We build machine-tending equipment and sell it through dealers, who install it at small machine shops.
They ask for a six-axis handling arm on a floor track, with a dress pack for the tool's hose and cables, so that one arm can serve a row of machines.

1. Payload 6 kg with gripper, its centre of gravity up to 100 mm ahead of the tool flange and 80 mm off the flange's axis.
2. Reach 1,440 mm from the arm's upright axis to the wrist centre. The wrist must get to points 300 to 1,300 mm above the floor, 1,150 mm from the track's centre line.
3. Machines stand on both sides: the arm swings at least 150° each way.
4. Repeatability of the arm ±0.1 mm.
5. At least 2.6 m of usable travel, at 0.8 m/s. An overrun at full speed must not damage the track.
6. The track and its cables keep within a floor strip 4.5 m by 1.1 m. Floors are out of level by up to 10 mm. Floor anchors are M16.
7. No single lift over 800 kg.
8. The tool face is ISO 9409-1-40-4-M6. Our separate cabinet supplies 220 V servo drives and 24 V.
9. Every axis holds when power fails, and positions survive a shutdown.
10. The dress pack ships loose, for dealers to fit. It takes a bundle of lines 30 mm across and follows a straight wrist through 150° of roll each way.
11. Surroundings: chips, oil mist, 5 to 40 °C. Dealers must be able to do the arm's routine upkeep on site.
12. 300 sets a year. We are a metalworking and assembly shop. Our largest mill takes pieces of 1 m and our press brake bends 1.25 m; only the surface grinder takes 4.5 m.

## Design

**What six kilos ask of each axis**

I start at the tool and work back. The payload's centre lies 100 mm past the flange and 80 mm off its axis. With the flange 100 mm from the wrist centre, that is 215 mm from J5: 6 × 9.81 × 0.215 = 12.7 N m, or about 14 with the wrist's own weight. J5 gives 22 N m and J6 11, where it needs 6 × 9.81 × 0.08 = 4.7. J4 sees about the same 14 N m with the wrist bent, and has 39.

For the reach I set the shoulder 160 ahead of J1, an upper arm of 570, an elbow offset of 130 and a forearm of 700: 160 + 570 + √(130² + 700²) = 1,442 mm. I estimate 12 kg for the forearm, 3 for the wrist, 20 for the elbow and 22 for the upper arm. Stretched level, J3 then bears about 123 N m against 167. J2 bears 87 from the payload, 39 from the wrist, 114 from the forearm, 112 from the elbow and 54 from the upper arm. That makes 406 N m against the reducer's rated 412 and peak of 1,029, so J2 is the tight axis.

A parallel linkage would bring the J3 motor and reducer down to the shoulder. They weigh 7.5 kg at 570 mm, so it would save 42 N m. But a parallelogram locks where its links fall in line, short of 180° of travel, and I want J3's 240° so that the arm can fold and work on both sides of the track. The motor stays at the elbow.

J1 to J3 get cycloidal reducers whose own bearings carry the links. J4 to J6 get strain-wave units, which weigh 2 kg or less and have next to no backlash. J6 could have its motor in the wrist, but its power and encoder leads would then flex through J5's ±125°. I put both wrist motors in the forearm and drive J6 by a belt, a spindle on the J5 axis and a mitre pair. The mitre gears' backlash reaches the flange divided by 50. In return J6 turns a little with J5, and the controller must take that out.

The 1.2 kW motors of J1 and J2 turn at about 4,000 rpm for 200°/s (33.3 rpm × 119 and × 121). They are rated at 2,000 and run to 5,000, so full torque isn't there at top speed. I accept that for short moves. Every motor has a brake and a battery-backed absolute encoder.

**Castings above, plate below**

At 300 sets a year, sand casting suits the arm's hollow links. Base, turret and upper arm are ductile iron, for stiffness near the root. The castings from the elbow outward are aluminium A356, because J2 has to lift them. The castings have at least 1.2° of draft and mostly 3 mm of stock on milled faces. The upper arm is a cored box, with a mouth for the conduits at each end. Shafts and gears are turned. Brackets and panels are laser-cut. The dress pack's two shells and the pinion guard are moulded, with their windows leaning 4° so that cavity and core shut on each other; only the loop cover needs a slide.

**A bed too long for the mill**

A solid plate bed 490 wide and 40 thick would weigh 3.98 × 0.49 × 0.04 × 7,850 = 612 kg, most of the permitted lift. Two box sections of 120 x 100 x 6 weigh about 150 kg and have nearly three times its second moment of area. I weld them to five sleepers, with flat bars on top. The flats under rails and rack are then ground in one setting, on the one machine that takes the length. The rail covers are 994 long and the tray lengths about 1,125, so both fit the brake.

A sleeper rests on jacks 100 mm outside the beams' centre lines. With all of the roughly 330 kg moving mass over one sleeper, it gives about 0.27 mm (1,620 N a side on a plate 190 x 15.88). That repeats at each stop, so it costs taught accuracy, not repeatability.

For the drive I look at a ball screw first. Over 3.4 m a 40 mm screw whirls near 600 rpm, while 0.8 m/s needs 1,200 even at a lead of 40. A module 2 rack has no such limit. A pinion of 30 teeth behind a 10:1 gearbox gives 0.9 m/s at 2,865 rpm, with 1,750 N rated up to 2,000 rpm. Slots in the drive plate set its backlash.

An overrun at 0.9 m/s brings ½ × 330 × 0.9² = 134 J, some 40 from the rotor, and 4,900 N × 0.02 m = 98 J if the drive still pushes. That is about 270 J. Two polyurethane buffers at each end take 400.

The pedestal puts the shoulder 854 mm above the floor. The stretched arm then gets to 1,316 mm from the centre line at a height of 300, and to 1,362 at 1,300.

**Wires through a turning base**

The harness rises through J1's hollow reducer, inside a steel tube with an acetal liner. Its ties stand 316 mm apart, so ±170° twists it by 538° a metre. The wires lie loose and greased, each free to twist by itself. Torsion cables are commonly rated for 180 to 360° a metre, so the makers must confirm it or the ties move apart. Where a bundle lies against the edge of a tie bracket, which would chafe it, a short braided sleeve goes round it under the tie before the arm is powered. Two conduits carry them past shoulder and elbow. On the track, a chain of 22 links folds into a tray beside the bed. Its short lower run keeps the bend within the bed's length at both ends of travel.

The dress pack's retractor bolts to the elbow, and a spring draws the hose back. The hose clamp sits on an adapter 71 long, which carries it past the forearm when J5 bends. Adapter and clamp parts come to about 1.4 kg and count as payload, which leaves 4.6 kg. With that load 71 mm further out, J5 needs about 16 N m, and 20 if the full 6 kg hangs there. At 80 to 1 its motor would give 0.32 × 80 × 0.7 = 18, so the reducer has 100 to 1, which gives 22. The motor then turns at 5,000 rpm for 300°/s.

**Building and servicing it**

The bed is welded, ground and levelled first, then takes rails, carriage and drive. The arm is built separately: J1 reducer between base and turret, J2 with the upper arm, then the elbow, which arrives with forearm and wrist already on it. The arm lifts off by itself. Grease plugs sit at the J1 to J3 reducers and the wrist. Two cells feed the encoders through diodes, so one can be changed while the other holds. Taking off the elbow cover means unplugging J3, J5 and J6 and cutting one tie. That cuts off their cells too, so the three are then zeroed again with gauge pins.

**Against the brief**

1. Payload: on the bare arm J2 needs about 406 of its 412 N m. The masses are estimates and the 80 mm offset adds a little, so this is too close to call: to be tested. With the dress pack on, only 4.6 kg is left for gripper and part, and J2 still needs about 430, so a long stretched hold is over its continuous rating: missed for that case. J5 would need 16 + 1.4 × 9.81 × 0.283 = 20 of its 22 N m for the full 6 kg, but the hose spring adds a pull of some 80 N (0.43 N/mm × 186 mm), so its lever must be worked out and the spring perhaps softened. J2 can't bear the full 6 kg: it would take 430 + 1.4 × 9.81 × 1.55 = 451 N m, so it needs a larger reducer before release. The present one's flange, 190 mm across, already fills the cheek's face, so the cheek, the arm's hub and the J2 stops have to be worked out anew for a wider one. Until then programs must keep such holds short.
2. Reach and heights: met, 1,442 mm, and 1,316 mm out at the worse height.
3. Swing: met, ±170°, but for the harness's twist.
4. Repeatability: to be tested.
5. Travel: met, 2,910 mm between the controller's stops, at 0.9 m/s. Overrun: 270 J is within the buffers' rating, to be tested. At some 27 kN they stop 330 kg at about 80 m/s², which is hard on the arm's reducers; they need a check afterwards. Whether the end plates, screwed on 70 mm below the buffers, and the rack bear it is still to be worked out.
6. Floor strip: met, about 4.03 by 0.92 m. The jacks level 15 mm and the pads take M16 anchors.
7. Lift: the pieces of the whole set add up to about 864 kg, of which the track is about 680. Track and arm are lifted apart. Met, to be weighed.
8. Tool face: met, four M6 on a 40 mm circle, spigot 50, recess 25. Supply: met for 220 V and 24 V; the buyer must confirm the encoders' 5 V.
9. Holding: every motor has a brake. J2's must hold 451 / 121 = 3.7 N m with the dress pack and 6 kg on, and the arm falls if it slips, so the large motors are ordered with brakes of at least 5.7 N m: met for J2, to be tested on the first arm. J3's must hold 123 / 121 = 1.0 N m on the bare arm and more with the dress pack, but the smaller motors' brakes have no torque specified yet, and need one. Memory: met by the two cells for the arm, 2 × 4 Ah / 1 mA = 8,000 h without power; the track motor's cell comes in the box, to be plugged in at its drive in the cabinet.
10. Dress pack: the hose's bore is 35 mm, so the bundle fits the hose. The retractor's loop turns it on a radius under 60 mm, though, which stiff lines may not take; that and the grip of the slit insert at the inlet are to be tested. Roll of 180° each way with a straight wrist is an estimate, to be tested. The hose must not be wound round the far side of a wrist bent past about 60°, and J3 stays under 70° while J2 leans back more than 50°.
11. Surroundings: covers and seals are in place, to be tested, but the rack lies open between the rail covers and needs a cover of its own. Heat in the closed forearm at 40 °C has to be calculated. Greasing of J1 to J3 and the mitre gears, and changing batteries: met. The J4 to J6 reducers have no grease plugs and live on their first filling, whose life the maker must state.
12. Machines: met. The longest milled piece, the carriage, is 810 mm. The bed doesn't fit the mill, so its holes have to be drilled through jigs.

Some weak spots stay. The rubber pads of J1 to J3 absorb an overrun at teaching speed only; a full-speed crash bends the J1 stop block, which is then renewed. J5 and J6 have only the controller's limits. The tow plate is located by its screws alone. The model still has J2's smaller reducer, and the sleeves at the tie brackets and the track motor's cell aren't drawn.

design.py (build123d, millimetres) builds the pieces and their assembly, and ends with product, the parts list, where each made piece names the folder of its shop programs. Its other words: bodies: what moves as one, the first standing still; joins: how the copies of a body hold; joints: a tree, each at 0 in the pose drawn; stops: copies that meet at the end of a range; loops: pins that close a linkage; couples: gears, screws, belts and cables; order: each copy with the way it comes from, and how far; show: about six seconds of the product at work; stands: false if it is held, hung or bolted down; mounted: what a wall, door or bench holds; beside: lies by the product; yearly: how many are made in a year; spec: the ratings, loads, sizes and flows of such a product; drives: what moves each axis; tools: tool points with their payload; harnesses: wires and cables with their ends, holds and runs, cut to length. Part 1 of 6:

FILE: design.py
"""Six-axis handling arm (6 kg, 1440 mm) on a floor track, with its dress pack lying beside it."""

import math
from collections import namedtuple
from functools import cache

from build123d import *


ORANGE, CREAM, BLACK_PAINT = "#ee5526 paint", "#e6e0d4 paint", "#1c1c1c paint"
BLACK, BRIGHT, PLASTIC = "blackened steel", "bright steel", "#222222 plastic"
DRAFT = 1.2  # degrees, the least on any casting
SHUT_OFF = 4  # degrees, at the edges of a moulding's windows, where cavity and core shut on each other
STOCK = 3  # on the machined faces of castings
GATE_FLAT = 1  # a gate on a round face is milled off so deep
FIT = 0.04  # off the diameter of a spigot or a running shaft
TIGHT = 0.016  # interference of the ring of a bearing that is pressed
SLIP = 0.02  # play of the ring that slides
LEAD = 0.5  # lead-in chamfer
EDGE_BREAK = 0.3  # on cut edges that a hand meets: milled on plates and castings, filed at the bench on long or bent sheet
PITCH = {3: 0.5, 4: 0.7, 5: 0.8, 6: 1, 8: 1.25, 10: 1.5, 12: 1.75, 16: 2, 24: 3}
CLEAR = {3: 3.4, 4: 4.5, 5: 5.5, 6: 6.6, 8: 9, 10: 11, 12: 13.5, 16: 17.5}
HEAD = {3: (5.5, 2.5), 4: (7, 3), 5: (8.5, 4), 6: (10, 5), 8: (13, 6), 10: (16, 8), 12: (18, 10), 16: (24, 14)}  # ISO 4762: head, key
COUNTERBORE = {3: 6.5, 4: 7.5, 5: 9, 6: 10.5, 8: 14}
TOOLING_HOLE = 8.5  # by which a casting is screwed to its fixture
DOWEL = 6  # ISO 2338 m6, in reamed holes
# Each axis is zeroed by a gauge pin through two reamed holes, one in each of its links
ZERO_PIN, WRIST_ZERO_PIN, ZERO_DEPTH = 6, 4, 12
WAYS = {"+x": (1, 0, 0), "-x": (-1, 0, 0), "+y": (0, 1, 0), "-y": (0, -1, 0), "+z": (0, 0, 1), "-z": (0, 0, -1)}


def facing(way, x=0, y=0, z=0, turn=0):
    """A seat at x, y, z whose own z looks that way; its own x lies along x, or along y if it looks along x."""
    return Plane((x, y, z), x_dir=WAYS["+y" if "x" in way else "+x"], z_dir=WAYS[way]).location * Rot(0, 0, turn)


def polar(radius, angle):
    return radius * math.cos(math.radians(angle)), radius * math.sin(math.radians(angle))


def circle_of(diameter, count, start=0):
    return tuple(polar(diameter / 2, start + 360 * k / count) for k in range(count))


def grid(us, vs):
    return tuple((u, v) for u in us for v in vs)


def row(pitch, count, middle=0):
    return tuple(middle + pitch * (k - (count - 1) / 2) for k in range(count))


def rectangle(u0, u1, v0, v1, radius=0):
    return [(u0, v0, radius), (u1, v0, radius), (u1, v1, radius), (u0, v1, radius)]


def crank_spots(mesh):
    return grid((0,), row(mesh.module * (mesh.pinion + mesh.wheel), 2))


# ---------------------------------------------------------------- bought drives
# The shafts of J1 to J3 stand in their reducers' grease; the motors' own oil seals keep it from brake and encoder
Motor = namedtuple("Motor", "name grams side body length pilot spigot circle screw flange shaft shoulder reach key end_screw sockets")
SERVO_130 = Motor("AC servo motor 130 flange, 220 V 1.2 kW, 5.7 N m, 16 N m peak, 2000 rpm rated, 5000 rpm at most, 24 V brake of at least 5.7 N m, 17-bit absolute encoder, with shaft oil seal", 7000, 130, 112, 160, 110, 5, 145, 8, 12, 22, 7, 45, (6, 6, 22), 8, (((80, 0, -47), "+x", 23), ((66, 0, -138), "+x", 17)))
SERVO_80 = Motor("AC servo motor 80 flange, 220 V 750 W, 2.4 N m, 7.2 N m peak, 3000 rpm rated, 6000 rpm at most, 24 V brake, 17-bit absolute encoder, with shaft oil seal", 3100, 80, 104, 134, 70, 3, 90, 5, 8, 19, 4, 30, (6, 6, 14), 5, (((-52, 0, -68), "-x", 17), ((-44, 0, -120), "-x", 12)))
SERVO_60 = Motor("AC servo motor 60 flange, 220 V 400 W, 1.27 N m, 3.8 N m peak, 3000 rpm rated, 6000 rpm at most, 24 V brake, 17-bit absolute encoder", 1600, 60, 98, 122, 50, 3, 70, 4, 8, 14, 7, 26, (5, 5, 14), 0, (((37, 9, -8), "+z", 14), ((37, -9, -8), "+z", 16)))
SERVO_40 = Motor("AC servo motor 40 flange, 220 V 100 W, 0.32 N m, 0.95 N m peak, 3000 rpm rated, 6000 rpm at most, 24 V brake, 17-bit absolute encoder", 650, 40, 82, 96, 30, 2.5, 46, 4, 7, 8, 3, 18, (3, 3, 10), 0, (((-6, 24.5, -42), "-x", 9), ((-6, 24.5, -70), "-x", 9)))
KEY_DEPTH = {3: 1.8, 5: 3, 6: 3.5, 8: 4}  # DIN 6885, in the shaft
KEY_END = 4  # from the key to the shaft's end
FLAT, FLAT_LENGTH = 0.5, 5  # opposite the key, for the set screw that keeps a hub in its place
GRUB, GRUB_AT = (3, 5), 3.5  # that screw, and its place from the end of a pulley's hub
END_THREAD = 2.5  # depth of the thread in a shaft's end, in diameters
# Angled plugs: socket, barrel, height of the outlet, its length
POWER_PLUG, SIGNAL_PLUG = (23, 30, 84, 46), (17, 26, 68, 42)

Cycloid = namedtuple("Cycloid", "name grams od circle count screw body body_z flange_z output length bore spots bolt")
J1_REDUCER = Cycloid("cycloidal reducer, hollow, size 50C, 32.54 to 1, 490 N m, with centre gear", 14900, 222, 208, 8, 8, 182, (8, 64), (26, 48), 150, 68, 57, circle_of(120, 9), 10)
J2_REDUCER = Cycloid("cycloidal reducer, size 40E, 121 to 1, 412 N m", 9300, 190, 175, 16, 8, 160, (6, 72), (36, 56), 140, 74, 26, tuple(polar(50, a) for m in (0, 180) for a in row(26, 3, m)), 12)
J3_REDUCER = Cycloid("cycloidal reducer, size 20E, 121 to 1, 167 N m", 4400, 145, 135, 16, 6, 122, (6, 58), (26, 44), 100, 48, 18, tuple(polar(35, a) for m in (0, 180) for a in row(30, 3, m)), 10)
J1_CYCLOID, NEEDLES, CENTRE_PINION = 32.54, 40, 70
Mesh = namedtuple("Mesh", "module pinion wheel start width")  # start: of the wheel's teeth, from the output face
J1_MESH, J2_MESH, J3_MESH = Mesh(2, 23, 84, 93, 14), Mesh(1, 18, 54, 11, 8), Mesh(0.7, 18, 54, 9, 7)
BACKLASH = 0.06  # of a module, off each tooth
CORD = 2  # O-rings
GROOVE = (2.7, 1.55)  # their grooves: width, depth
MOTOR_RING, J3_MOTOR_RING = 116, 74  # they lie in the castings, under the motors' plain flanges

Wave = namedtuple("Wave", "name grams ratio od circle count screw body length flange_z output spots bolt shaft")
J4_REDUCER = Wave("hollow-shaft strain wave reducer, size 25, 50 to 1, 39 N m", 2000, 50, 115, 102, 12, 4, 90, 48.5, (12, 21), 76, circle_of(57, 12), 4, 35)
J5_REDUCER = Wave("strain wave reducer, short unit 17 with input shaft, 100 to 1, 24 N m", 560, 100, 79, 71, 8, 3, 62, 26.5, (14.5, 20.5), 50, circle_of(40, 8, 22.5), 3, 14)
J6_REDUCER = J5_REDUCER._replace(name="strain wave reducer, short unit 17 with input shaft, 50 to 1, 16 N m", ratio=50, grams=600)
WAVE_THREAD = 7
J4_INPUT_D, J4_INPUT_END, J4_BORE, J4_INPUT_SPOTS = 42, 54.5, 29, circle_of(35.5, 6)

# HTD 3M belts: teeth of the motor's pulley, of the driven one and of the belt, width, centres.
Belt = namedtuple("Belt", "small large teeth width centres")
J4_BELT, J5_BELT, J6_BELT = Belt(40, 60, 112, 9, 92.5), Belt(30, 30, 140, 6, 165), Belt(30, 30, 210, 6, 270)
BELT_PITCH, BELT_LAND, BELT_BACK = 3, 0.38, 1.2
PULLEY_HUB, PULLEY_RIM, PULLEY_PLAY = 6, 1, 1
MITRE_MODULE, MITRE_TEETH, MITRE_FACE, MITRE_BACK, MITRE_SCREW, MITRE_HUB = 1.5, 20, 6, 30, 22.5, 18
# Ball bearings and lip seals: bore, outside, width.
B_6812, B_6816, B_6806, B_698 = (60, 78, 10), (80, 100, 10), (30, 42, 7), (8, 19, 6)
J1_SEAL, J4_SEAL, SPINDLE_SEAL = (50, 72, 8), (80, 100, 10), (8, 16, 7)

# ---------------------------------------------------------------- track, in the product's frame
TRACK_LENGTH, TRACK_MID = 3980, 1190
FOOT_T, FOOT_WIDTH, SLEEPER_LENGTH = 15.88, 190, 640
SLEEPER_PITCH = 945
SLEEPERS = row(SLEEPER_PITCH, 5, TRACK_MID)
PAD_Y, ANCHOR_Y, JACK_Y, FOOT_STUD_X = (240, 410), 375, 285, (-55, 55)
# The jacks level the bed by up to 15; it rises along studs that keep their whole thread in the pads, and their nuts draw it down on the jacks
JACK_LENGTH, FOOT_STUD, FOOT_STUD_END, FOOT_NUT, FOOT_WASHER = 50, (12, 45), 15, (18, 10.8), (13, 24, 2.5)  # DIN 939, ISO 4032, ISO 7089
FOOT_STUDS = grid([x + u for x in SLEEPERS for u in FOOT_STUD_X], (-JACK_Y, JACK_Y))
# DIN 580 M24 eyes stand over the track's centre of mass, and bear 90 above it. It is hoisted from a spreader beam; the arm is taken off and lifted by itself
EYE_D, EYE_THREAD, EYE_COLLAR, EYE_RING, EYE_Y = 24, 36, (50, 18), (50, 90), -20
BEAM_W, BEAM_H, BEAM_WALL, BEAM_CORNER, BEAM_Y = 120, 100, 6, 12, 185
# The welded bed is stress-relieved and straightened, and the flats under rails and rack are ground in one setting, as it is too long for the mill
BAR_W, BAR_H, BAR_Y, SEAT_STOCK = 100, 20, 175, 0.5
RAIL_FLAT, RACK_FLAT = (-36, 2), (27, BAR_W / 2 + 1)  # across a seat
BEAM_Z = 2 * FOOT_T
BAR_TOP = BEAM_Z + BEAM_H + BAR_H
RAIL_Z = BAR_TOP - SEAT_STOCK
BEAM_SEAT, BAR_SEAT, END_HOLES = Pos(0, -BEAM_Y, BEAM_Z + BEAM_H / 2), Pos(0, -BAR_Y, BAR_TOP - BAR_H), row(60, 2)
CROSS_BAR = (80, 2 * BEAM_Y - BEAM_W, 50)
CROSS_BARS = row(TRACK_LENGTH - CROSS_BAR[0], 2, TRACK_MID)
CLIP_THREAD, CLIP_PAIRS = 6, ((3, 44, 55), (4, 124, 76))  # for the user's cable clips and switch cams, on the beams' inner faces: pairs, spread, height
RAIL_Y, RAIL_W, RAIL_H, RAIL_WAIST, RAIL_SINK, RAIL_LENGTH = 195, 28, 26, 20.5, 12, 3900  # size 30 profile rail
RAIL_HOLES = row(80, 49)
BLOCK_H, BLOCK_W, BLOCK_L, BLOCK_STEEL, BLOCK_GAP, BLOCK_HOLES = 45, 60, 97.4, 70, 6, grid(row(40, 2), row(40, 2))
BLOCKS = grid((-440, 170), (-RAIL_Y, RAIL_Y))
BLOCK_PORT = (-42, 36, 6)  # oil port in the side of an end cap: along, height, thread
BLOCK_DOWELS = grid([x + u for x, _ in BLOCKS[::2] for u in row(50, 2)], ((BLOCK_W + DOWEL) / 2 - RAIL_Y,))  # the near blocks are set against them
RACK_MODULE, RACK_SIDE, RACK_Y, RACK_SINK, PINION_TEETH = 2, 24, -124, 7, 30
RACK_LENGTHS, RACK_HOLE_TEETH = (160, 160, 160, 80), 20  # stock lengths, in teeth: both pinions stay in mesh with the buffers pressed home
RACK_PITCH, RACK_TEETH = math.pi * RACK_MODULE, sum(RACK_LENGTHS)
RACK_HOLES = row(RACK_HOLE_TEETH * RACK_PITCH, RACK_TEETH // RACK_HOLE_TEETH)
DRIVE_X, DRIVE_Y = -395, RACK_Y + RACK_MODULE * PINION_TEETH / 2
RACK_X = DRIVE_X + 243 * RACK_PITCH
RACK_HOLE_Y = -13
RACK_DOWELS = grid([(sum(RACK_LENGTHS[:k]) + at - RACK_TEETH / 2) * RACK_PITCH for k, teeth in enumerate(RACK_LENGTHS) for at in (RACK_HOLE_TEETH, teeth - RACK_HOLE_TEETH)], (RACK_HOLE_Y,))  # two in each length
RACK_SEAT = Pos(RACK_X, RACK_Y, RAIL_Z)
RAIL_DOWELS = grid(RAIL_HOLES[::4], ((RAIL_W + DOWEL) / 2 - RAIL_Y,))  # the near rail is set against them, and the far one from the carriage
SHORT_DOWEL, LONG_DOWEL, DOWEL_DEPTH = 16, 32, 12
J7_ZERO = (230, 135)
FELT_TEETH, FELT_WIDTH, FELT_BORE, FELT_WINDOW = 19, 20, 12, 48  # a felt pinion oils the rack
OILER_PLATE, OILER_PLATE_T, OILER_THREAD, OILER_COLLAR, OILER_INLET = (32, 96), 9.53, 10, 18, 14
OILER_SEAT = Pos(DRIVE_X + 27 * RACK_PITCH, RACK_Y + RACK_MODULE * FELT_TEETH / 2, RAIL_Z + (RACK_SIDE - FELT_WIDTH) / 2)
CARRIAGE_X, CARRIAGE_HALF, CARRIAGE_T, CARRIAGE_WINDOW = (-540, 270), 228, 25, 200
CARRIAGE_Z = RAIL_Z + BLOCK_H + CARRIAGE_T
CARRIAGE_SEAT = Pos(0, 0, RAIL_Z + BLOCK_H)
OILER_PLATE_SEAT = Pos(OILER_SEAT.position.X, OILER_SEAT.position.Y, CARRIAGE_Z)
DRIVE_PLATE, DRIVE_PLATE_T = (230, 144), 12.7
GEARBOX_RATIO, GEARBOX_H, GEARBOX_PILOT, GEARBOX_NOSE, GEARBOX_SHAFT, GEARBOX_REACH, GEARBOX_KEY = 10, 130, 90, 38, 25, 79, (8, 7, 28)
GUARD_SEAT = CARRIAGE_SEAT * facing("-z", DRIVE_X, DRIVE_Y)
GUARD_D, GUARD_H, GUARD_EARS, GUARD_NOTCH, GUARD_SILL = 101, 60, circle_of(120, 2, 45), rectangle(-60, 60, -70, -23), 18  # round the pinion, notched for the rack
PEDESTAL_FLANGE, PEDESTAL_FLANGE_T, PEDESTAL_D, PEDESTAL_WALL, PEDESTAL_H = 330, 18.6, 244, 10, 120  # faced at both ends after welding
PEDESTAL_CIRCLE, PEDESTAL_DOWEL = 296, (10, 30)
PEDESTAL_DOWELS = circle_of(PEDESTAL_CIRCLE, 2, -22.5)
PLATE_SIDE, PLATE_T, PLATE_BORE = 370, 24, 212
BUSH_D, BUSH_DEPTH = 22, 7  # bushes round two of the base's bolts locate the arm on the plate
LOCATING_BUSH = [(CLEAR[16] / 2, -BUSH_DEPTH), ((BUSH_D - SLIP) / 2, -BUSH_DEPTH, LEAD), ((BUSH_D - SLIP) / 2, BUSH_DEPTH - 1, 1), (CLEAR[16] / 2, BUSH_DEPTH - 1)]
DECK = CARRIAGE_Z + PEDESTAL_FLANGE_T + PEDESTAL_H + PLATE_T
SHEET = 1.9  # covers, tray and light brackets
THICK_SHEET = 3.04
BED_HALF, BED_TOP, END_PLATE_T = BEAM_Y + BEAM_W / 2, 250, 15.88
COVER_EDGE, COVER_SKIRT, COVER_SCREW_Z, COVER_HOLES = 170, 155, 108, row(760, 2)
COVERS = row(TRACK_LENGTH / 4, 4)  # four lengths a side suit the brake
BED_EARTH, LUG_T = facing("-y", -180, -BED_HALF, 66), 1  # earth screws clamp a ring lug on bare metal
CARRIAGE_EARTH = Pos(200, 145, CARRIAGE_Z)
PAN_WIDTH = 2 * (BEAM_Y - BEAM_W / 2) - 4
STRIKER, STRIKER_Y, STRIKER_OUT, STRIKER_STEP = (120, 50), 70, 70, 22  # length and side; the step sets it on the carriage's end
# The controller stops 30 before the buffers
SWITCH_SIDE, SWITCH_FOOT, SWITCH_FOOT_H, SWITCH_HOLES = 40, 26, 20, grid(row(30, 2), (26,))
SWITCH_LEAD_HOLE, SWITCH_LEAD_Y, SWITCH_LEAD_Z = CLEAR[8], 145, BAR_TOP + 12
# Two buffers at each end, over the rails, take 400 J. An overrun at full speed, with the drive still at its peak force, brings 270 J and presses them in by 20
BUFFER_D, BUFFER_H, BUFFER_STUD, BUFFER_Z = 50, 100, (10, 15), CARRIAGE_Z - 10
TRAVEL = tuple(TRACK_MID + side * (TRACK_LENGTH / 2 - BUFFER_H) - x for side, x in zip((-1, 1), CARRIAGE_X))
LINK_PITCH, LINK_W, LINK_H, LINK_CHEEK, LINK_PIN, LINK_TURN, LINK_SPARE = 100, 150, 60, 7, 24, 45, 12
# The chain's moving end is towed from beside the pedestal
# Its lower run is short and its tray long, so that the bend stays over the tray and within the bed with the buffers pressed home
CHAIN_Y, CHAIN_X, CHAIN_UPPER, CHAIN_LOWER = -415, 130, 15, 4
CHAIN_HEADINGS = [0] * CHAIN_UPPER + [LINK_TURN, 2 * LINK_TURN, 3 * LINK_TURN] + [180] * CHAIN_LOWER
CHAIN_DROP = LINK_PITCH * sum(math.sin(math.radians(a)) for a in CHAIN_HEADINGS)
TRAY_Z = 60  # over the nuts of the floor anchors
CHAIN_Z = TRAY_Z + SHEET + LINK_H / 2 + CHAIN_DROP
CHAIN_FIXED_X = CHAIN_X + (CHAIN_UPPER - CHAIN_LOWER) * LINK_PITCH
CHAIN_END, CHAIN_END_FLOOR, CHAIN_END_SCREW, CHAIN_END_HOLES = 95, 10, 62, row(100, 2)
COMB, COMB_AT = row(20, 6), CHAIN_END + 9  # the fingers that cables are tied to
TRAY_LENGTH, TRAY_WIDTH, TRAY_LIP, TRAY_SCREWS = 1125, 160, 45, grid((-SLEEPER_PITCH - 10, -10), row(110, 2))
TRAY_ARM, TRAY_ARMS = (40, 260, 15), [x - 100 for x in SLEEPERS[2:]]
TRAY_SEAT = Pos(TRAY_ARMS[1], CHAIN_Y, TRAY_Z)  # where its two lengths meet
TOW_T, TOW_X, TOW_BLOCK = 9.53, 225, (80, 90)
TOW_Z = CHAIN_Z - LINK_H / 2
TOW_Y, TOW_TIE_Y = -115, 5
TOW_TAB = (CHAIN_X - 160, CHAIN_X - 35)  # it ends behind the first pin, where the chain turns down at the end of the travel
TOW_PLATE = [(180, 20, 10), (180, -125, 20), (TOW_TAB[0], -305, 20), (TOW_TAB[0], -495, 10), (TOW_TAB[1], -495, 10), (TOW_TAB[1], -325, 20), (270, -170, 20), (270, 20, 10)]
STAND_SEAT, STAND_T, STAND_BEND, STAND_W, STAND_H, STAND_FOOT = Pos(-425, 103, CARRIAGE_Z), 6.35, 10, 226, 240, (-50, -34)
MANIFOLD, OIL_PORTS, OIL_NOZZLE, OIL_WINDOW = (150, 24, 15), row(20, 6), 50, (-435, 42)
STAND_WING = rectangle(-190, -100, 120, 215, 5)
GAUGE_D, GAUGE_T, GAUGE_X = 40, 24, -160  # on the manifold's end, before the wing
INSPECTION_SEAT, INSPECTION_COVER, INSPECTION_WINDOW = Pos(-238, 25, CARRIAGE_Z), (76, 144), (48, 100)  # over the oil lines

# ---------------------------------------------------------------- the arm's axes; each link has x ahead, y to its left
SHOULDER_X, SHOULDER_Z, UPPER_LENGTH, ELBOW_OFFSET, FORE_LENGTH, FLANGE_X = 160, 470, 570, 130, 700, 100
POSE = {"J1": 6, "J2": -45, "J3": -16, "J4": 15, "J5": 0, "J6": 0}  # J2 from upright, + ahead; J3 from square and J5 from straight, + up
LIMITS = {"J1": (-170, 170), "J2": (-100, 160), "J3": (-80, 160), "J4": (-170, 170), "J5": (-125, 125), "J6": (-360, 360)}
BED = Location()
BASE = Pos(0, 0, DECK)
TURRET = BASE * Rot(0, 0, POSE["J1"])
UPPER = TURRET * Pos(SHOULDER_X, 0, SHOULDER_Z) * Rot(0, POSE["J2"] - 90, 0)
ELBOW = UPPER * Pos(UPPER_LENGTH, 0, 0) * Rot(0, 90 - POSE["J3"], 0)
FORE = ELBOW * Pos(0, 0, ELBOW_OFFSET) * Rot(POSE["J4"], 0, 0)
WRIST = FORE * Pos(FORE_LENGTH, 0, 0) * Rot(0, -POSE["J5"], 0)
SIDE = facing("-y")  # side views are drawn here, in x and z
RECESS = 4  # an output flange stands so deep in its seat

# ---------------------------------------------------------------- base
DRUM_R, DRUM_TOP, FOOT_SQUARE, FOOT_SEAT, FOOT_SPOT = 150, 178, 300, 28, 53
FOOT_PLAN = [(110, -54), (246, -37, 33), (246, 37, 33), (110, 54)]
FOOT_SIDE = [(100, -STOCK), (260, -STOCK), (260, 31), (222, 31, 20), (140, 66), (100, 66)]
FOOT_WELL = rectangle(90, 300, -30, 30, 12)
BOX_BACK, BOX_SIDE, BOX_TOP = -268, 96, 156
BOX_PLAN = rectangle(BOX_BACK - 5.5, -90, -103, 103, 10)
# Pads of 90 Shore A rubber, bonded on, meet the stops of J1 to J3 a degree past their ranges: length, width, thickness.
SMALL_PAD, LARGE_PAD, PAD_CORNER = (20, 12, 8), (26, 18, 12), 2
BASE_LUG, BASE_LUG_H, J1_STOP_R = rectangle(-176, -140, -8, 8, 3), 13, 159  # J1 stop
J1_PADS = [Rot(0, 0, 180) * facing(way, J1_STOP_R + 2, 0, BOX_TOP - 1) * Pos(0, 0, BASE_LUG[2][1]) * Rot(side * DRAFT, 0, 0) * Pos(0, -side * (BASE_LUG_H + 1 - SMALL_PAD[1] / 2)) for way, side in (("+y", 1), ("-y", -1))]
BASE_RIB, BASE_RIB_SEAT, J1_ZERO = rectangle(90, 150, -10, 10), Rot(0, 0, 100), (0, 139)  # the rib carries the grease way of J1
J1_GREASE_D, J1_GREASE_DEPTH, J1_GREASE_WELL, J1_GREASE_WAY, J1_GREASE_R, J1_GREASE_STEP, J1_GREASE_Z = 100, 2, 5.5, 6, 45, 92, 102
J1_FACE, DECK_UNDER, DECK_BOSS, CLOSING_D, CLOSING_Z = 112, 92, 200, 272, 7
BASE_ROOM = [(0, -30), (120, -30), (120, 18), (141, 24, 3), (140, 100, 5), (DECK_BOSS / 2 + 6, 100), (DECK_BOSS / 2 - 2, DECK_UNDER - STOCK), (21, DECK_UNDER - STOCK), (21, J1_FACE + RECESS), (84, J1_FACE + RECESS), (90, 110), (139, 110, 5), (138, 210), (0, 210)]
PANEL_Z, PANEL_SIZE, PANEL_T, PANEL_WINDOW = 79, (186, 140), 4.76, (156, 110)
HATCH_X, HATCH_Z, HATCH_SIZE, HATCH_WINDOW = -212, 96, (92, 100), (68, 74)
HATCH_FACE, HATCH_SILL = rectangle(BOX_BACK - 24, HATCH_X + 58, BOX_SIDE, BOX_SIDE + 21, 10), HATCH_Z - 51
BASE_TOOLING = circle_of(226, 6)
PANEL_SEAT = facing("-x", BOX_BACK, 0, PANEL_Z)
HATCH_SEAT = facing("-y", HATCH_X, BOX_SIDE, HATCH_Z)
# Heavy-duty bulkhead housings, size 16B for power and 10B for the encoders: their places, and the lengths between their screws
INLETS, INLET_SPANS = ((52, 0), (2, 0)), (103, 83)
INLET_CUTS, INLET_HOLES = [(35, span - 18) for span in INLET_SPANS], [grid(row(32, 2), row(span, 2)) for span in INLET_SPANS]
INLET_H, INLET_BACK = 29, 10
BOARD_SIZE, BOARD_T, BOARD_STANDOFF, BOARD_HOLE = (50, 100), 1.6, 10, 3.2
BOARD_HOLES = grid(row(40, 2), row(90, 2))
BOARD_SEAT = facing("+x", BOX_BACK + BOARD_STANDOFF, -50, PANEL_Z)
CELL_D, CELL_L = 18.7, 51  # size A lithium cells in their sleeves
CELLS = row(CELL_D + 0.4, 2)
CELL_STANDOFF, CELL_PAD = 22, (32, 40, 5)
CELL_CLAMP, CELL_CLAMP_T, CELL_ROOM = (56, 58, 15), 4, CELL_L + 0.6  # a channel of rigid PVC, so that no metal lies across a cell's ends
CELL_CLAMP_SEAT = HATCH_SEAT * facing("-z", z=CELL_STANDOFF + CELL_CLAMP_T)
TUBE_D, TUBE_BORE = J1_SEAL[0], 44
J1_TUBE = [(TUBE_BORE / 2, -4, 1.5), (42, -4, LEAD), (42, 0), ((TUBE_D - FIT) / 2, 0), ((TUBE_D - FIT) / 2, 160, 1), (TUBE_BORE / 2, 160, 1)]
LINER_BORE, LINER_TOP = 38, 168  # its flared mouths guide the harness, and its collar lies on the tube
TUBE_LINER = [(LINER_BORE / 2, -2), (21, -8), (TUBE_BORE / 2 + FIT, -8, LEAD), (TUBE_BORE / 2 + FIT, J1_TUBE[-1][1]), (26, J1_TUBE[-1][1]), (26, LINER_TOP, 1), (23.5, LINER_TOP), (20.5, LINER_TOP - 4), (LINER_BORE / 2, LINER_TOP - 11)]
TIE_W, TIE_FOOT, TIE_LEG, TIE_AT, TIE_HOLES = 30, 13, 56, 44, grid(row(16, 2), (8,))
BASE_TIE_DROP = 20  # the bracket in the base is longer by so much
BASE_EARTH = facing("-z", -74, -48, DECK_UNDER)
BASE_TIE, DECK_TIE = facing("-z", -82, -3, DECK_UNDER), facing("-z", -115, -130, -PLATE_T, 40)

# ---------------------------------------------------------------- turret
J1_SEAT = Pos(0, 0, J1_FACE)
TURRET_UNDER, DISC_UNDER, DISC_R, TURRET_BOSS, TURRET_TOP = J1_FACE + J1_REDUCER.flange_z[1], 182, 168, 228, 250
TURRET_ROUND = [(0, 150), (117, 150), (117, 166), (DISC_R, DISC_UNDER - STOCK), (DISC_R, 204, 4), (128, 212, 6), (126, 238, 8), (60, 248), (0, 252)]
TURRET_DECK = [(38, 0, 30), (26, 70, 20), (-76, 174, 22), (-166, 82, 22), (-169, -15, 40), (-95, -92, 20), (8, -92, 20)]
CHEEK_R, J2_MOTOR_Y, J2_FACE_Y = 97, 36, -102
CHEEK_FACE_R = CHEEK_R - 1 - EDGE_BREAK  # of its two milled faces, inside the draft and the broken edge
J2_CASE_Y = J2_FACE_Y + J2_REDUCER.flange_z[1]
CHEEK_LEG = [(52, 196, 6), (160, 196, 6), (241, 424, 6), (70, 450, 6)]
CHEEK_POCKET = [(72, 256, 12), (166, 256, 12), (204, 364, 12), (80, 364, 12)]
LEDGE, LEDGE_Y, LEDGE_ROOT_Y = [(84, 236, 4), (162, 242, 6), (162, 262, 6), (124, 275, 6), (102, 340.5, 3), (76, 336, 3), (85, 300, 20)], -116, -36  # J2 stop
ZERO_LUG = [(118, 550, 3), (168, 556, 3), (164, 582, 4), (122, 588, 4)]
J2_ZERO = (-10, 106)  # from the shoulder, with the arm upright
PORT_BOSS = rectangle(172, 196, 548, 574, 4)
J1_DRIVE, TURRET_TOOLING = Rot(0, 0, 135), [polar(148, a) for a in (-110, -70, 40, 70)]
J1_MOTOR = J1_DRIVE * facing("-z", J1_MESH.module * (J1_MESH.pinion + J1_MESH.wheel) / 2, 0, TURRET_TOP)
J1_BEARING_Z, J1_SEAL_Z = 224, 236
J1_BORES = ((J1_REDUCER.body, 223), (B_6812[1] + SLIP, J1_BEARING_Z + B_6812[2]), (J1_SEAL[1], J1_SEAL_Z + J1_SEAL[2]), (54, TURRET_TOP + 8))  # from below: diameter, up to
J1_MOTOR_BORES = ((SERVO_130.pilot, 6), (58, 59))  # diameter, depth
J2_SEAT = facing("+y", SHOULDER_X, J2_FACE_Y, SHOULDER_Z)
J2_MOTOR = facing("-y", SHOULDER_X, J2_MOTOR_Y, SHOULDER_Z, 90)
J2_BORE_DEPTH, J2_WALL = 18, 16
# Its foot sits in a slot of the disc, which takes the shear; in a crash the nose bends, and the block is renewed
J1_STOP_SINK, J1_STOP = 6, (16, 50, 11, 16, 29)  # thickness, foot and its height, nose and its height
J1_STOP_SEAT = facing("-z", J1_STOP_R, 0, DISC_UNDER + J1_STOP_SINK)
J1_STOP_SLOT = rectangle(-16, 20, -J1_STOP[1] / 2, J1_STOP[1] / 2, 7)
BRACKET_SEAT = Pos(0, 0, TURRET_TOP)
BRACKET_PLAN = [(-165, -90), (-128, -90), (-128, -84), (-60, -84), (10, -113), (82, -113), (76, -60), (19, -50), (19, -40), (-19, -40), (-19, -46), (-165, -46)]
BRACKET_TABS = (((10, -113), (82, -113), 50), ((-165, -90), (-128, -90), 48), ((19, -40), (-19, -40), 108))  # for conduits, hood, ties
BRACKET_TIE_Z = 344  # so high over the base's tie that the harness has length to twist in
CLINCH_BODY, CLINCH_SHANK, CLINCHED = (8.7, 2), (6.4, 0.9), ("Turret holder screw", "Hood rear screw")  # M5 self-clinching nuts
HOOD_WALL, HOOD_RIM = 4, -18
HOOD_TIERS = (  # the face's y, and its outline
    (-180, [(-122, 200, 8), (68, 200, 10), (146, 236, 10), (141, 308, 12), (90, 335, 12), (-36, 333, 14), (-102, 306, 12)]),
    (-100, [(-188, 254, 8), (30, 254, 8), (30, 342, 8), (-188, 324, 10)]),
    (-70, [(-178, 256, 8), (28, 256, 8), (28, 394, 20), (-108, 452, 26), (-178, 316, 10)]),
)
HOOD_NOTCH = rectangle(70, 132, 296, 350, 4)
HOOD_EAR = (154, 252)
HOOD_SPOT, HOOD_SPOT_STOCK, HOOD_BOSS = 11, 1.5, 17  # its screws bear on spot faces, the rear one in a low boss
CONDUIT_D, HOLDER, HOLDER_BORES, HOLDER_HOLES = 22, (20, 52, 56), (15, 41), grid((0,), row(38, 2))
HOLDER_Y, HOLDER_GRIP = -119, 44
TURRET_HOLDER = facing("-y", 50, BRACKET_TABS[0][0][1] - 2 * THICK_SHEET, 276, 48)

# ---------------------------------------------------------------- upper arm
ARM_HUB_R, ARM_HALF, ARM_FLANK, ARM_WALL, ARM_PARTING = 97, 59, 12, 9, -109
ARM_OUTER, ARM_ROOF, ARM_FLOOR, ARM_WEB, ARM_TOP_WEB, ARM_SKIRT, J3_FACE_Y = -184, -177, -114, -117, -112, -86, -80
ARM_FRONT = [(-105, ARM_SKIRT + STOCK), (100, ARM_SKIRT + STOCK, 30), (150, -103, 60), (440, -103, 60), (500, -88, 40), (640, -88), (640, -115), (518, -115, 50), (446, ARM_OUTER, 20), (118, ARM_OUTER, 40), (-58, -120, 80), (-105, -120)]
ARM_LUGS = (rectangle(125, 165, -88, -40, 5), rectangle(425, 467, -82, -40, 5), rectangle(80, 110, 50, 106, 5))  # stops
ARM_LUG_Y = (-113, -85)
ARM_BOSS, ARM_SPOTS, PLUG_SPOT = 132, (24, 21), 14  # a cast boss at the shoulder; spot faces under the screws there and at the elbow, and at the grease plugs
ARM_RIB, ARM_RIB_Y = [(UPPER_LENGTH - 63, -11, 2), (UPPER_LENGTH - 63, 16, 2), (UPPER_LENGTH - 76, 20.5, 2), (UPPER_LENGTH - 76, -15.5, 2)], -65  # J3 stop
ARM_BOX = [(444, -100), (444, 100), (108, 100), (118, 68, 20), (140, 34, 40), (140, -34, 40), (118, -68, 20), (108, -100)]  # the outer wall closes the section between the conduits' two mouths
ARM_ROOM_END, ARM_PRINT = 515, 25
J3_ZERO = 88  # from the elbow along the arm, with the forearm square
ARM_HOLDER, ARM_HOLDER_H, ARM_HOLDER_THREAD = facing("-y", 380, ARM_FLOOR, 0), 60, 12  # slid in at the upper mouth and screwed from the inner side
ARM_TOOLING = grid((118, 470), row(64, 2))
J2_OUTPUT = facing("+y", 0, J2_FACE_Y, 0)
J3_OUTPUT = facing("+y", UPPER_LENGTH, J3_FACE_Y, 0, 90)

# ---------------------------------------------------------------- elbow
J4_AXIS = facing("+x", 0, 0, ELBOW_OFFSET)
ELBOW_BACK, ELBOW_FRONT, ELBOW_SIDE, J3_MOTOR_Y, J4_FACE_X = -45, 144, -62, 6, -7
J3_CASE_Y = J3_FACE_Y + J3_REDUCER.flange_z[1]
BARREL = [(0, -60), (68, -60), (68, 106, 3), (71, 111, 2), (71, 122, 2), (63.5, 129, 2), (63.5, 160), (0, 160)]
BARREL_ROOM = [(0, -85), (54, -85), (54, -23), (41, -23), (41, 2), (60, 10, 4), (60, 100, 4), (44, 112), (44, 185), (0, 185)]
ELBOW_FLANGE = [(-84, -40, 12), (-45, -68, 30), (0, -74, 60), (158, -62, 12), (158, 62, 12), (0, 74, 60), (-45, 68, 30), (-84, 40, 12)]
ELBOW_LOBE, ELBOW_BLOCK = 75, [(-33, 0, 6), (66, -54, 6), (110, 38, 12), (110, 125, 6), (-33, 125, 6)]
ELBOW_POCKET, ELBOW_POCKET_Y = [(0, 0, 7), (80, 0, 7), (98, 40, 7), (80, 74, 7), (0, 88, 7)], -46
ELBOW_BACK_FACE = rectangle(-100, 175, -76, 90, 10)
MOTOR_BOX, MOTOR_BOX_Y, MOTOR_ROOM = rectangle(-48, 89, ELBOW_OFFSET - 44, ELBOW_OFFSET + 44, 14), 135, rectangle(30, 128, -35, 35, 6)
SOCKET_BOX, SOCKET_BOX_Y, SOCKET_ROOM = rectangle(-48, -10, ELBOW_OFFSET - 42, ELBOW_OFFSET + 42, 6), 148, rectangle(30, 141, -33, 33, 6)
J3_MOTOR_SPOT, J3_WALL = 112, 17
J3_BORES = ((2 * ELBOW_LOBE + 2, J3_CASE_Y), (J3_REDUCER.body, -20))  # diameter, in to
J4_BORES = ((118, J4_FACE_X - J4_REDUCER.flange_z[0]), (J4_REDUCER.body, 8))
J4_BEARING_X, J4_SEAL_X = 120, 132
J3_STOP_ANGLE, J3_STOP_R, J3_STOP_HALF, J3_STOP_H, J3_STOP_SINK = 48, (61.5, 75), 40, 31, 7
J3_PADS = [Rot(0, 0, side * J3_STOP_HALF) * facing(way, sum(J3_STOP_R) / 2, 0, J3_STOP_H - SMALL_PAD[0] / 2, 90) for way, side in (("+y", 1), ("-y", -1))]
ELBOW_LUG, ELBOW_LUG_Y = rectangle(-10, 10, -J3_ZERO - 9, -68, 5), -34  # for the zero pin
# A pad takes the dress pack's plate on three M8
PACK_PAD, PACK_PAD_Y, PACK_PAD_Z, ARM_EYE = rectangle(-13, 93, -4, 62), 48, 202, (55, 12, 25)
PACK_PAD_FACE = rectangle(-19, 99, -20, 68, 10)
J3_SEAT = facing("+y", 0, J3_FACE_Y, 0, -J3_STOP_ANGLE)
J3_MOTOR = facing("-y", 0, J3_MOTOR_Y, 0)
J4_SEAT = facing("-x", J4_FACE_X, 0, ELBOW_OFFSET)
J4_MOTOR = facing("-x", ELBOW_BACK, J4_BELT.centres, ELBOW_OFFSET)
J4_PLATE, J4_PLATE_HOLES = (62, 96), grid(row(36, 2), row(83, 2))
J4_PULLEY_WEB = 8.5
SLOT = 3  # a motor plate's travel, to tension its belt
ELBOW_COVER_FLANGE, ELBOW_COVER_WALL, ELBOW_COVER_X, ELBOW_COVER_SPOT = 6, 4, -90, 13.5
ELBOW_COVER_PAN = [(-67, -34, 20), (-36, -58, 30), (0, -62, 60), (148, -53, 12), (148, 53, 12), (0, 62, 60), (-36, 58, 30), (-67, 34, 20)]
CABLE_BOX, CABLE_BOX_Y, CABLE_BOX_TOP = [(-76, 163, 12), (-152, 163, 12), (-176, 56, 12), (-128, 36, 12), (-76, 80, 12)], (-68, 40), 160
CABLE_DUCT = rectangle(-132, -76, 94, 158, 14)
FITTING_THREAD, FITTING_D, FITTING_RISE, FITTING_REACH = (25, 1.5, 6), 33, 50, 30  # M25 x 1.5
# The fittings are turned inward, so that the conduits clear the upper arm with axis 3 at +160
FITTINGS = tuple(facing("+z", x, y, CABLE_BOX_TOP, turn) for x, y, turn in ((-133, -12, 308), (-111, 20, 305)))
GROMMET_HOLE, GROMMET_BORE = 25, 9  # the plugs of J3 pass these holes, and the slit grommets go round their leads afterwards
GROMMETS = tuple(facing("+y", x, CABLE_BOX_Y[1], 74) for x in (-118, -149))

# ---------------------------------------------------------------- forearm
NECK_X, NECK_FLANGE, NECK_R, NECK_PILOT, J4_SHAFT_END, J4_SHAFT_D, J4_SHAFT_BORE = 160, 12, 66, 80, 122, 48, 25
NECK_BOLT_R = 57
J4_ZERO, NECK_DOWEL, J5_ZERO = (NECK_BOLT_R, 0), (0, -NECK_BOLT_R), polar(44, 20)
NECK_DOWEL_X = NECK_X - SHORT_DOWEL / 2
J4_SHAFT = [(J4_SHAFT_BORE / 2, J4_FACE_X + 12), (13.5, J4_FACE_X + 12), (13.5, J4_FACE_X + 4, LEAD), (17.2, J4_FACE_X + 4), (17.2, J4_FACE_X + 2), (20, J4_FACE_X + 2), (20, J4_FACE_X), (38, J4_FACE_X, LEAD), (38, J4_FACE_X + 7, LEAD), ((J4_SHAFT_D - FIT) / 2, J4_FACE_X + 7), ((J4_SHAFT_D - FIT) / 2, J4_SHAFT_END, LEAD), (J4_SHAFT_BORE / 2, J4_SHAFT_END, 1)]
J4_SLEEVE = [(11.5, -80, 1), (13.54, -80, 0.3), (13.54, J4_FACE_X + 1.7), (17, J4_FACE_X + 1.7), (17, J4_FACE_X + 4), (13.54, J4_FACE_X + 4), (13.54, J4_FACE_X + 11.5, LEAD), (11.5, J4_FACE_X + 11.5, 1)]  # its collar is shut in between shaft and reducer
NECK_DISC = [(13, J4_SHAFT_END), (J4_SHAFT_D / 2, J4_SHAFT_END), (J4_SHAFT_D / 2, 117, LEAD), ((B_6816[0] - SLIP) / 2, 117, 1), ((B_6816[0] - SLIP) / 2, ELBOW_FRONT + 2), (NECK_R, ELBOW_FRONT + 2, 1), (NECK_R, NECK_X, 1), ((NECK_PILOT - FIT) / 2, NECK_X), ((NECK_PILOT - FIT) / 2, NECK_X + RECESS, LEAD), (30, NECK_X + RECESS, 1), (30, J4_SHAFT_END + 10), (13, J4_SHAFT_END + 10, LEAD)]
NECK = [(0, 150), (NECK_R, 150), (NECK_R, 171, 2), (61, 177, 3), (47, 304), (0, 304)]
NECK_POCKET, NECK_POCKET_FLOOR = rectangle(NECK_X + NECK_FLANGE, 268, -20, 20, 5), 50
FORE_HALF, FORE_SIDE, FORE_TAIL, FORK_GAP, FORK_BOSS = 49, 52, ((272, 18), (304, 49)), 42, 34
FORK_SLOT = [(566, -70), (790, -70), (790, 70), (566, 70), (600, 22, 20), (600, -22, 20)]
FORE_ROOM, FORE_WINDOW = rectangle(296, 570, -41, 41, 16), rectangle(298, 562, -26, 26, 6)
FORE_COVER_H, FORE_COVER_FLANGE, FORE_COVER_WALL, FORE_COVER_RIM, FORE_COVER_BOSS = 24, 4, 3.2, 8, 14
FORE_COVER_HOLES = (*grid(row(96, 5, 504), (-44, 44)), (FORE_LENGTH + 44, 0), (277, 0))
J4_STOP_SEAT, J4_STOP, J4_STOP_FLAT = Pos(153, 0, NECK_R - 1), (38, 12, 9), (60, 40)
J4_STOP_RELIEF, J4_STOP_STEP = rectangle(-36, -7.5, -14, 14, 5), 1.5
J5_FACE_Y, WRIST_HALF = 28, 32
CHEEK_SEAT = J5_FACE_Y + J5_REDUCER.flange_z[0]
CHEEK_BORES = ((J5_REDUCER.od + 1, CHEEK_SEAT), (J5_REDUCER.body, FORK_BOSS - 1))
J5_SEAT = facing("+y", FORE_LENGTH, J5_FACE_Y, 0)
J5_MOTOR = facing("+y", FORE_LENGTH - J5_BELT.centres, FORE_SIDE, 0)
J6_MOTOR = facing("-y", FORE_LENGTH - J6_BELT.centres, -FORE_SIDE, 0)
WRIST_PLATE, WRIST_PLATE_HOLES, WRIST_PULLEY_Y = (58, 72), grid(row(40, 2), row(62, 2)), 55
FORE_TIE = facing("-y", 332, FORE_SIDE + SHEET, 23)
CAP_BEARING_Y, CAP_FLOAT = 42, 0.6  # the reducer alone locates the wrist; this bearing's outer ring slides in its cap, either way
CAP_SHOULDER = CAP_BEARING_Y + B_6806[2] + CAP_FLOAT

BEARING_CAP = [((B_6806[1] + SLIP) / 2, 40, LEAD), ((J5_REDUCER.body - FIT) / 2, 40, LEAD), ((J5_REDUCER.body - FIT) / 2, CHEEK_SEAT), (J5_REDUCER.od / 2, CHEEK_SEAT, LEAD), (J5_REDUCER.od / 2, CHEEK_SEAT + 6, LEAD), (28, CHEEK_SEAT + 6), (28, 52, LEAD), (19.5, 52), (19.5, CAP_SHOULDER), ((B_6806[1] + SLIP) / 2, CAP_SHOULDER)]
CAP_JACKS = circle_of(J5_REDUCER.circle, 2)  # M3 threads to draw the cap off

# ---------------------------------------------------------------- wrist
# The faces round the mitre gears' grease room are closed with liquid gasket
WRIST_R, NOSE_R, NOSE_X, WRIST_BORE, WRIST_WALL, MITRE_WAY = 44, 41, 66, 47, 7, 36
J6_FACE_X = NOSE_X + J6_REDUCER.flange_z[1]
J6_SEAT = facing("-x", J6_FACE_X)
WRIST_NOSE = [(0, 20), (31, 20), (31, 47), (NOSE_R, 56, 4), (NOSE_R, 80), (0, 80)]
WRIST_LUG = [(18, -40, 3), (26, -55, 5), (50, -55, 5), (58, -36, 3), (58, 36, 3), (50, 55, 5), (26, 55, 5), (18, 40, 3)]
SPINDLE_BEARINGS = (MITRE_BACK, WRIST_PULLEY_Y - B_698[2])
SPINDLE_SEAL_Y, TRUNNION_BORE = 41, 14  # a lip seal between the bearings keeps the grease from the J6 belt; a thin sleeve leads it over the key seat
TRUNNION = [((B_698[1] - TIGHT / 2) / 2, 29, 0.3), ((WRIST_BORE - FIT) / 2, 29, LEAD), ((WRIST_BORE - FIT) / 2, WRIST_HALF), (30.5, WRIST_HALF, 0.3), (30.5, WRIST_HALF + 4, 0.3), (16.5, WRIST_HALF + 4), (16.5, CAP_BEARING_Y), ((B_6806[0] + TIGHT) / 2, CAP_BEARING_Y), ((B_6806[0] + TIGHT) / 2, 54, LEAD), ((B_698[1] - TIGHT / 2) / 2, 54, 0.3), ((B_698[1] - TIGHT / 2) / 2, SPINDLE_BEARINGS[1]), (SPINDLE_SEAL[1] / 2, SPINDLE_BEARINGS[1], LEAD), (SPINDLE_SEAL[1] / 2, SPINDLE_SEAL_Y), (TRUNNION_BORE / 2, SPINDLE_SEAL_Y), (TRUNNION_BORE / 2, MITRE_BACK + B_698[2]), ((B_698[1] - TIGHT / 2) / 2, MITRE_BACK + B_698[2])]
SHAFT_TIP = 11  # the mitre gears' shafts end so far from the wrist's centre
SPINDLE_D, SPINDLE_HEAD, SPINDLE_END = B_698[0] - SLIP / 2, (11, 1.5), FORE_SIDE + SERVO_40.reach  # it slides through its bearings, and its head stops the gear
SPINDLE = [(0, SHAFT_TIP - SPINDLE_HEAD[1]), (SPINDLE_HEAD[0] / 2, SHAFT_TIP - SPINDLE_HEAD[1], 0.3), (SPINDLE_HEAD[0] / 2, SHAFT_TIP), (SPINDLE_D / 2, SHAFT_TIP), (SPINDLE_D / 2, SPINDLE_END, LEAD), (0, SPINDLE_END)]
SPINDLE_HUBS = ((MITRE_SCREW, MITRE_BACK), (WRIST_PULLEY_Y + GRUB_AT, SPINDLE_END))  # the set screw, and the hub's far end
NOSE_COLLAR, NOSE_END = (25.5, 32.5), 89
NOSE_CAP = [(31.1, 72, LEAD), (NOSE_R, 72, LEAD), (NOSE_R, 80, 1), (NOSE_COLLAR[1], 80), (NOSE_COLLAR[1], FLANGE_X - 6, LEAD), (NOSE_COLLAR[0], FLANGE_X - 6), (NOSE_COLLAR[0], 86), (31.1, 86)]
# The collar is milled back but for a lug, opposite the flange's dowel; the zero pin of J6 goes through it into the flange's rim
NOSE_LUG, J6_ZERO, J6_ZERO_DEPTH = rectangle(-5, 5, -36, -22, 1), facing("-y", 0, -25, 90), 6
# ISO 9409-1-40-4-M6: spigot 50 h8, recess 25 H7, four M6 and a 6 H7 dowel hole on a circle of 40
TOOL_FLANGE = [(0, J6_FACE_X - 2), ((20 - FIT) / 2, J6_FACE_X - 2, LEAD), ((20 - FIT) / 2, J6_FACE_X), (24.99, J6_FACE_X, 0.3), (24.99, FLANGE_X, LEAD), (12.5, FLANGE_X, LEAD), (12.5, FLANGE_X - 6), (0, FLANGE_X - 6)]
TOOL_HOLES, TOOL_DOWEL = circle_of(40, 4, 45), (6, 8, (0, 20))

# Grease ports: the seat, and the depth of the passage. Each cycloidal reducer has one at its output and one at its input, so that fresh grease drives the old out.
# The rooms are filled to four fifths, so that the input gears dip: 900 g at J1, 750 at J2, 200 at J3 and 75 in the wrist, beside what the reducers hold inside
PLUG_D, PLUG_PITCH = 8, 1  # DIN 906
BASE_PORTS = ((BASE_RIB_SEAT * facing("+x", DRUM_R - 3, 0, J1_GREASE_Z), DRUM_R - J1_GREASE_STEP),)
TURRET_PORTS = ((Rot(0, 0, 65) * Pos(126, 0, 221) * Rot(0, 86, 0), 42), (facing("+z", SHOULDER_X + 24, 8, PORT_BOSS[2][1] - 1), 42))
ARM_PORTS = ((J2_OUTPUT * facing("-z", *crank_spots(J2_MESH)[0], ARM_WEB - J2_FACE_Y), 20), (J3_OUTPUT * facing("-z", *crank_spots(J3_MESH)[0], ARM_TOP_WEB - J3_FACE_Y), 37))
ARM_HUBS = ((J2_REDUCER, J2_OUTPUT * facing("-z", z=ARM_WEB - J2_FACE_Y)), (J3_REDUCER, J3_OUTPUT * facing("-z", z=ARM_TOP_WEB - J3_FACE_Y)))
ARM_SPOT_FACES = [(diameter, face * Pos(*spot)) for diameter, (unit, face) in zip(ARM_SPOTS, ARM_HUBS) for spot in unit.spots] + [(PLUG_SPOT, seat) for seat, _ in ARM_PORTS]
ELBOW_PORTS = ((facing("-x", 1 - ELBOW_LOBE, -15, 0), 26),)
WRIST_PORTS = tuple((facing(way, 38) * Pos(0, 0, 54.5), 40) for way in ("+z", "-z"))

# ---------------------------------------------------------------- dress pack, from the retractor's outlet
PACK = Pos(100, 1150, 0) * Rot(0, 0, 60)
RETRACTOR_T = 9.53  # its base alone carries the outlet, 200 beyond the pack plate
HOSE_D, HOSE_ROOT, HOSE_BORE, HOSE_PITCH, HOSE_Z = 42, 38, 35, 8, 41.5
HOSE_START, HOSE_BEND_X, HOSE_BEND_R, HOSE_LENGTH = 319, -10, 115, 1080
HOSE_AXIS = facing("+x", 0, 0, HOSE_Z)
HOSE_LAY = PACK * HOSE_AXIS * Rot(0, 0, 1.6) * HOSE_AXIS.inverse()  # the loose end sinks to the floor
RINGS = (523, 595, 667, 779, 883)  # along the hose
WEAR_RING = [(HOSE_D / 2, -3), (23, -17), (27, -17, 2), (36, 0, 26), (27, 17, 2), (23, 17), (HOSE_D / 2, 3)]
SPRING_SEAT = rectangle(HOSE_D / 2, 27.7, 0, 22)
END_SLEEVE = [(HOSE_D / 2, -100), (31, -100, 3), (31, -45), (29, -45), (29, -28), (26, -26), (34, 0, 24), (26, 22), (26, 40), (HOSE_BORE / 2, 40), (HOSE_BORE / 2, 0), (HOSE_D / 2, 0)]
SLEEVE_BAND, END_RING = rectangle(29, 32, -44, -30), rectangle(26, 31, 24, 40, 1)
INLET_NECK, INLET_PITCH, INLET_THREAD, INLET_NUT = 40, 1.5, 12, (50, 7)  # M40 x 1.5 and its lock nut
INLET_SLEEVE = [(HOSE_BORE / 2, -INLET_THREAD), (INLET_NECK / 2, -INLET_THREAD), (INLET_NECK / 2, 0), (25, 0), (25, 8), (33, 24, 20), (24, 42), (24, 56), (HOSE_BORE / 2, 56)]
INLET_BAND = rectangle(24, 26.5, 43, 55)
CABLE_INSERT = [(0, 36), (HOSE_BORE / 2, 36), (HOSE_BORE / 2, 56), (27, 56), (27, 66, 3), (14, 66), (12, 62), (0, 62)]
CHANNEL_R, CHANNEL_FRONT, SHELL_WALL, LOOP_END_WALL, FRONT_SEAT = 31, 34, 3, 2.2, 43
SHELL_CORNER = SHELL_WALL / 2  # radius inside the shells, where two walls meet
END_WALL = SHELL_WALL + (HOSE_Z + SPRING_SEAT[1][0] - RETRACTOR_T) * math.tan(math.radians(DRAFT))  # with its lean
INLET_HOLE, INLET_WALL = INLET_NECK + 0.4, LOOP_END_WALL + (HOSE_Z + INLET_NUT[0] / 2 - RETRACTOR_T) * math.tan(math.radians(DRAFT))
CHANNEL_LENGTH = HOSE_START + END_WALL
PACK_FLOOR = Pos(0, 0, RETRACTOR_T)
OUTLET_R, OUTLET_BORE, OUTLET_NECK = 31.9, 43, 48
OUTLET = [(OUTLET_BORE / 2, -6, 1), (27, -6, 2), (27, 6), (OUTLET_R, 6, LEAD), (OUTLET_R, CHANNEL_FRONT, LEAD), (27, CHANNEL_FRONT), (27, FRONT_SEAT, LEAD), (OUTLET_BORE / 2, FRONT_SEAT)]
OUTLET_GROOVES = ((56, 12, 6), (56, 24, 4), (OUTLET_NECK, CHANNEL_FRONT, 4.5))  # diameter, start, width
LOOP_X, LOOP_Y, LOOP_H, INLET_Y = (CHANNEL_LENGTH, 580), (-116, 38), 64, -80
RETRACTOR_NECK = [(6, -CHANNEL_R, 4), (225, -CHANNEL_R), (258, -58, 20), (LOOP_X[0] + 10, -58), (LOOP_X[0] + 10, LOOP_Y[1] - 1), (210, LOOP_Y[1] - 1), (210, CHANNEL_R), (6, CHANNEL_R, 4)]  # wider where it is screwed to the pack plate
CHANNEL_BANDS, CHANNEL_CUFF, SPINE_Y, SPINE_END = (62, 210), 276, (10, 25), LOOP_X[0] + 45
# The four latches are moulded on, and screws hold the shells
CHANNEL_LATCHES, LOOP_LATCHES = [Pos(x, -CHANNEL_R) for x in (46, 262)], (Pos(LOOP_X[0] + 12, LOOP_Y[0]), facing("+z", LOOP_X[1] - 0.5, sum(LOOP_Y) / 2, turn=90))
CHANNEL_EARS, LOOP_EARS = grid(CHANNEL_BANDS, (-40, 40)), ((350, LOOP_Y[0] - 7), (350, LOOP_Y[1] + 7), (LOOP_X[1] + 7, sum(LOOP_Y) / 2))
EAR_H = 5
SPRING_WIRE, SPRING_D, SPRING_COILS, SPRING_FREE, SPRING_FITTED = 3, 48.6, 20, 340, HOSE_START - SPRING_SEAT[2][1] - FRONT_SEAT
PACK_PLATE, PACK_PLATE_T = (160, 125), 4.76
PAD_SLOTS, RETRACTOR_SLOTS = grid((55,), (-45, -15, 35)), ((-45, -15), (5, -15), (15, 35))
# Where plate and retractor stand on the elbow once the pack is fitted: beside the forearm, the outlet toward the wrist. Its bag of M8 screws is left out
PLATE_ON_ARM = Pos(45, PACK_PAD_Y + PAD_SLOTS[0][0], PACK_PAD_Z) * Rot(0, 0, -90)
RETRACTOR_ON_PLATE = Pos(0, 260, PACK_PLATE_T) * Rot(0, 0, -90)
# 640 of hose lie between outlet and holder with the spring home. A straight wrist draws 20 to 100 more, of a stroke of 188, while J4 and J6 together wind it up to half a turn either way; programs keep within that
# With the pack fitted, the controller keeps J3 under 70 while J2 leans back more than 50, so that the retractor clears the turret
# The clamp sits on an adapter between flange and tool, so far out that it passes the forearm at both ends of J5. Both faces are ISO 9409-1-40-4-M6, and the tool's screws go through.
ADAPTER_LENGTH, ADAPTER_SHOULDER, ADAPTER_SPIGOT = 71, 40, 5
ADAPTER = [(9, -ADAPTER_SPIGOT, LEAD), (12.49, -ADAPTER_SPIGOT, LEAD), (12.49, 0), (28, 0, LEAD), (28, ADAPTER_SHOULDER - 12), (NOSE_R + 2, ADAPTER_SHOULDER - 3), (NOSE_R + 2, ADAPTER_SHOULDER), (NOSE_R, ADAPTER_SHOULDER), (NOSE_R, ADAPTER_LENGTH - 6, 1), (24.99, ADAPTER_LENGTH - 6), (24.99, ADAPTER_LENGTH, LEAD), (12.5, ADAPTER_LENGTH, LEAD), (12.5, ADAPTER_LENGTH - 6), (9, ADAPTER_LENGTH - 6)]
ADAPTER_ON_WRIST, CLAMP_ON_WRIST = facing("+x", FLANGE_X), facing("+x", FLANGE_X + ADAPTER_SHOULDER, turn=50)  # once fitted, with the post on the retractor's side
ADAPTER_SEAT = facing("-z", 480, 110, ADAPTER_LENGTH)
CLAMP_BORE, CLAMP_T = 2 * NOSE_R + 0.3, 25
CLAMP_HALF = [(-78, 14, 3), (-52, 14, 7), (-52, 32, 6), (-30, 54, 6), (50, 54, 6), (60, 24, 8), (104, 24, 6)]
CLAMP_PLAN = CLAMP_HALF + [(u, -v, radius) for u, v, radius in CLAMP_HALF[::-1]]
CLAMP_SLIT = rectangle(-90, -30, -3.5, 3.5, 3.3)
SWIVEL_X, SWIVEL_THREAD, SWIVEL_PLAY, SWIVEL_H = 82, 8, 0.2, 62
PIVOT_D, PIVOT_L, PIVOT_THREAD, PIVOT_HEAD = 10, 16, 13, (16, 7)  # ISO 7379 shoulder screw
SWIVEL_POST = [(0, 0), (21, 0, 1), (21, 22, 2), (17, 22), (17, SWIVEL_H, 2), (0, SWIVEL_H)]
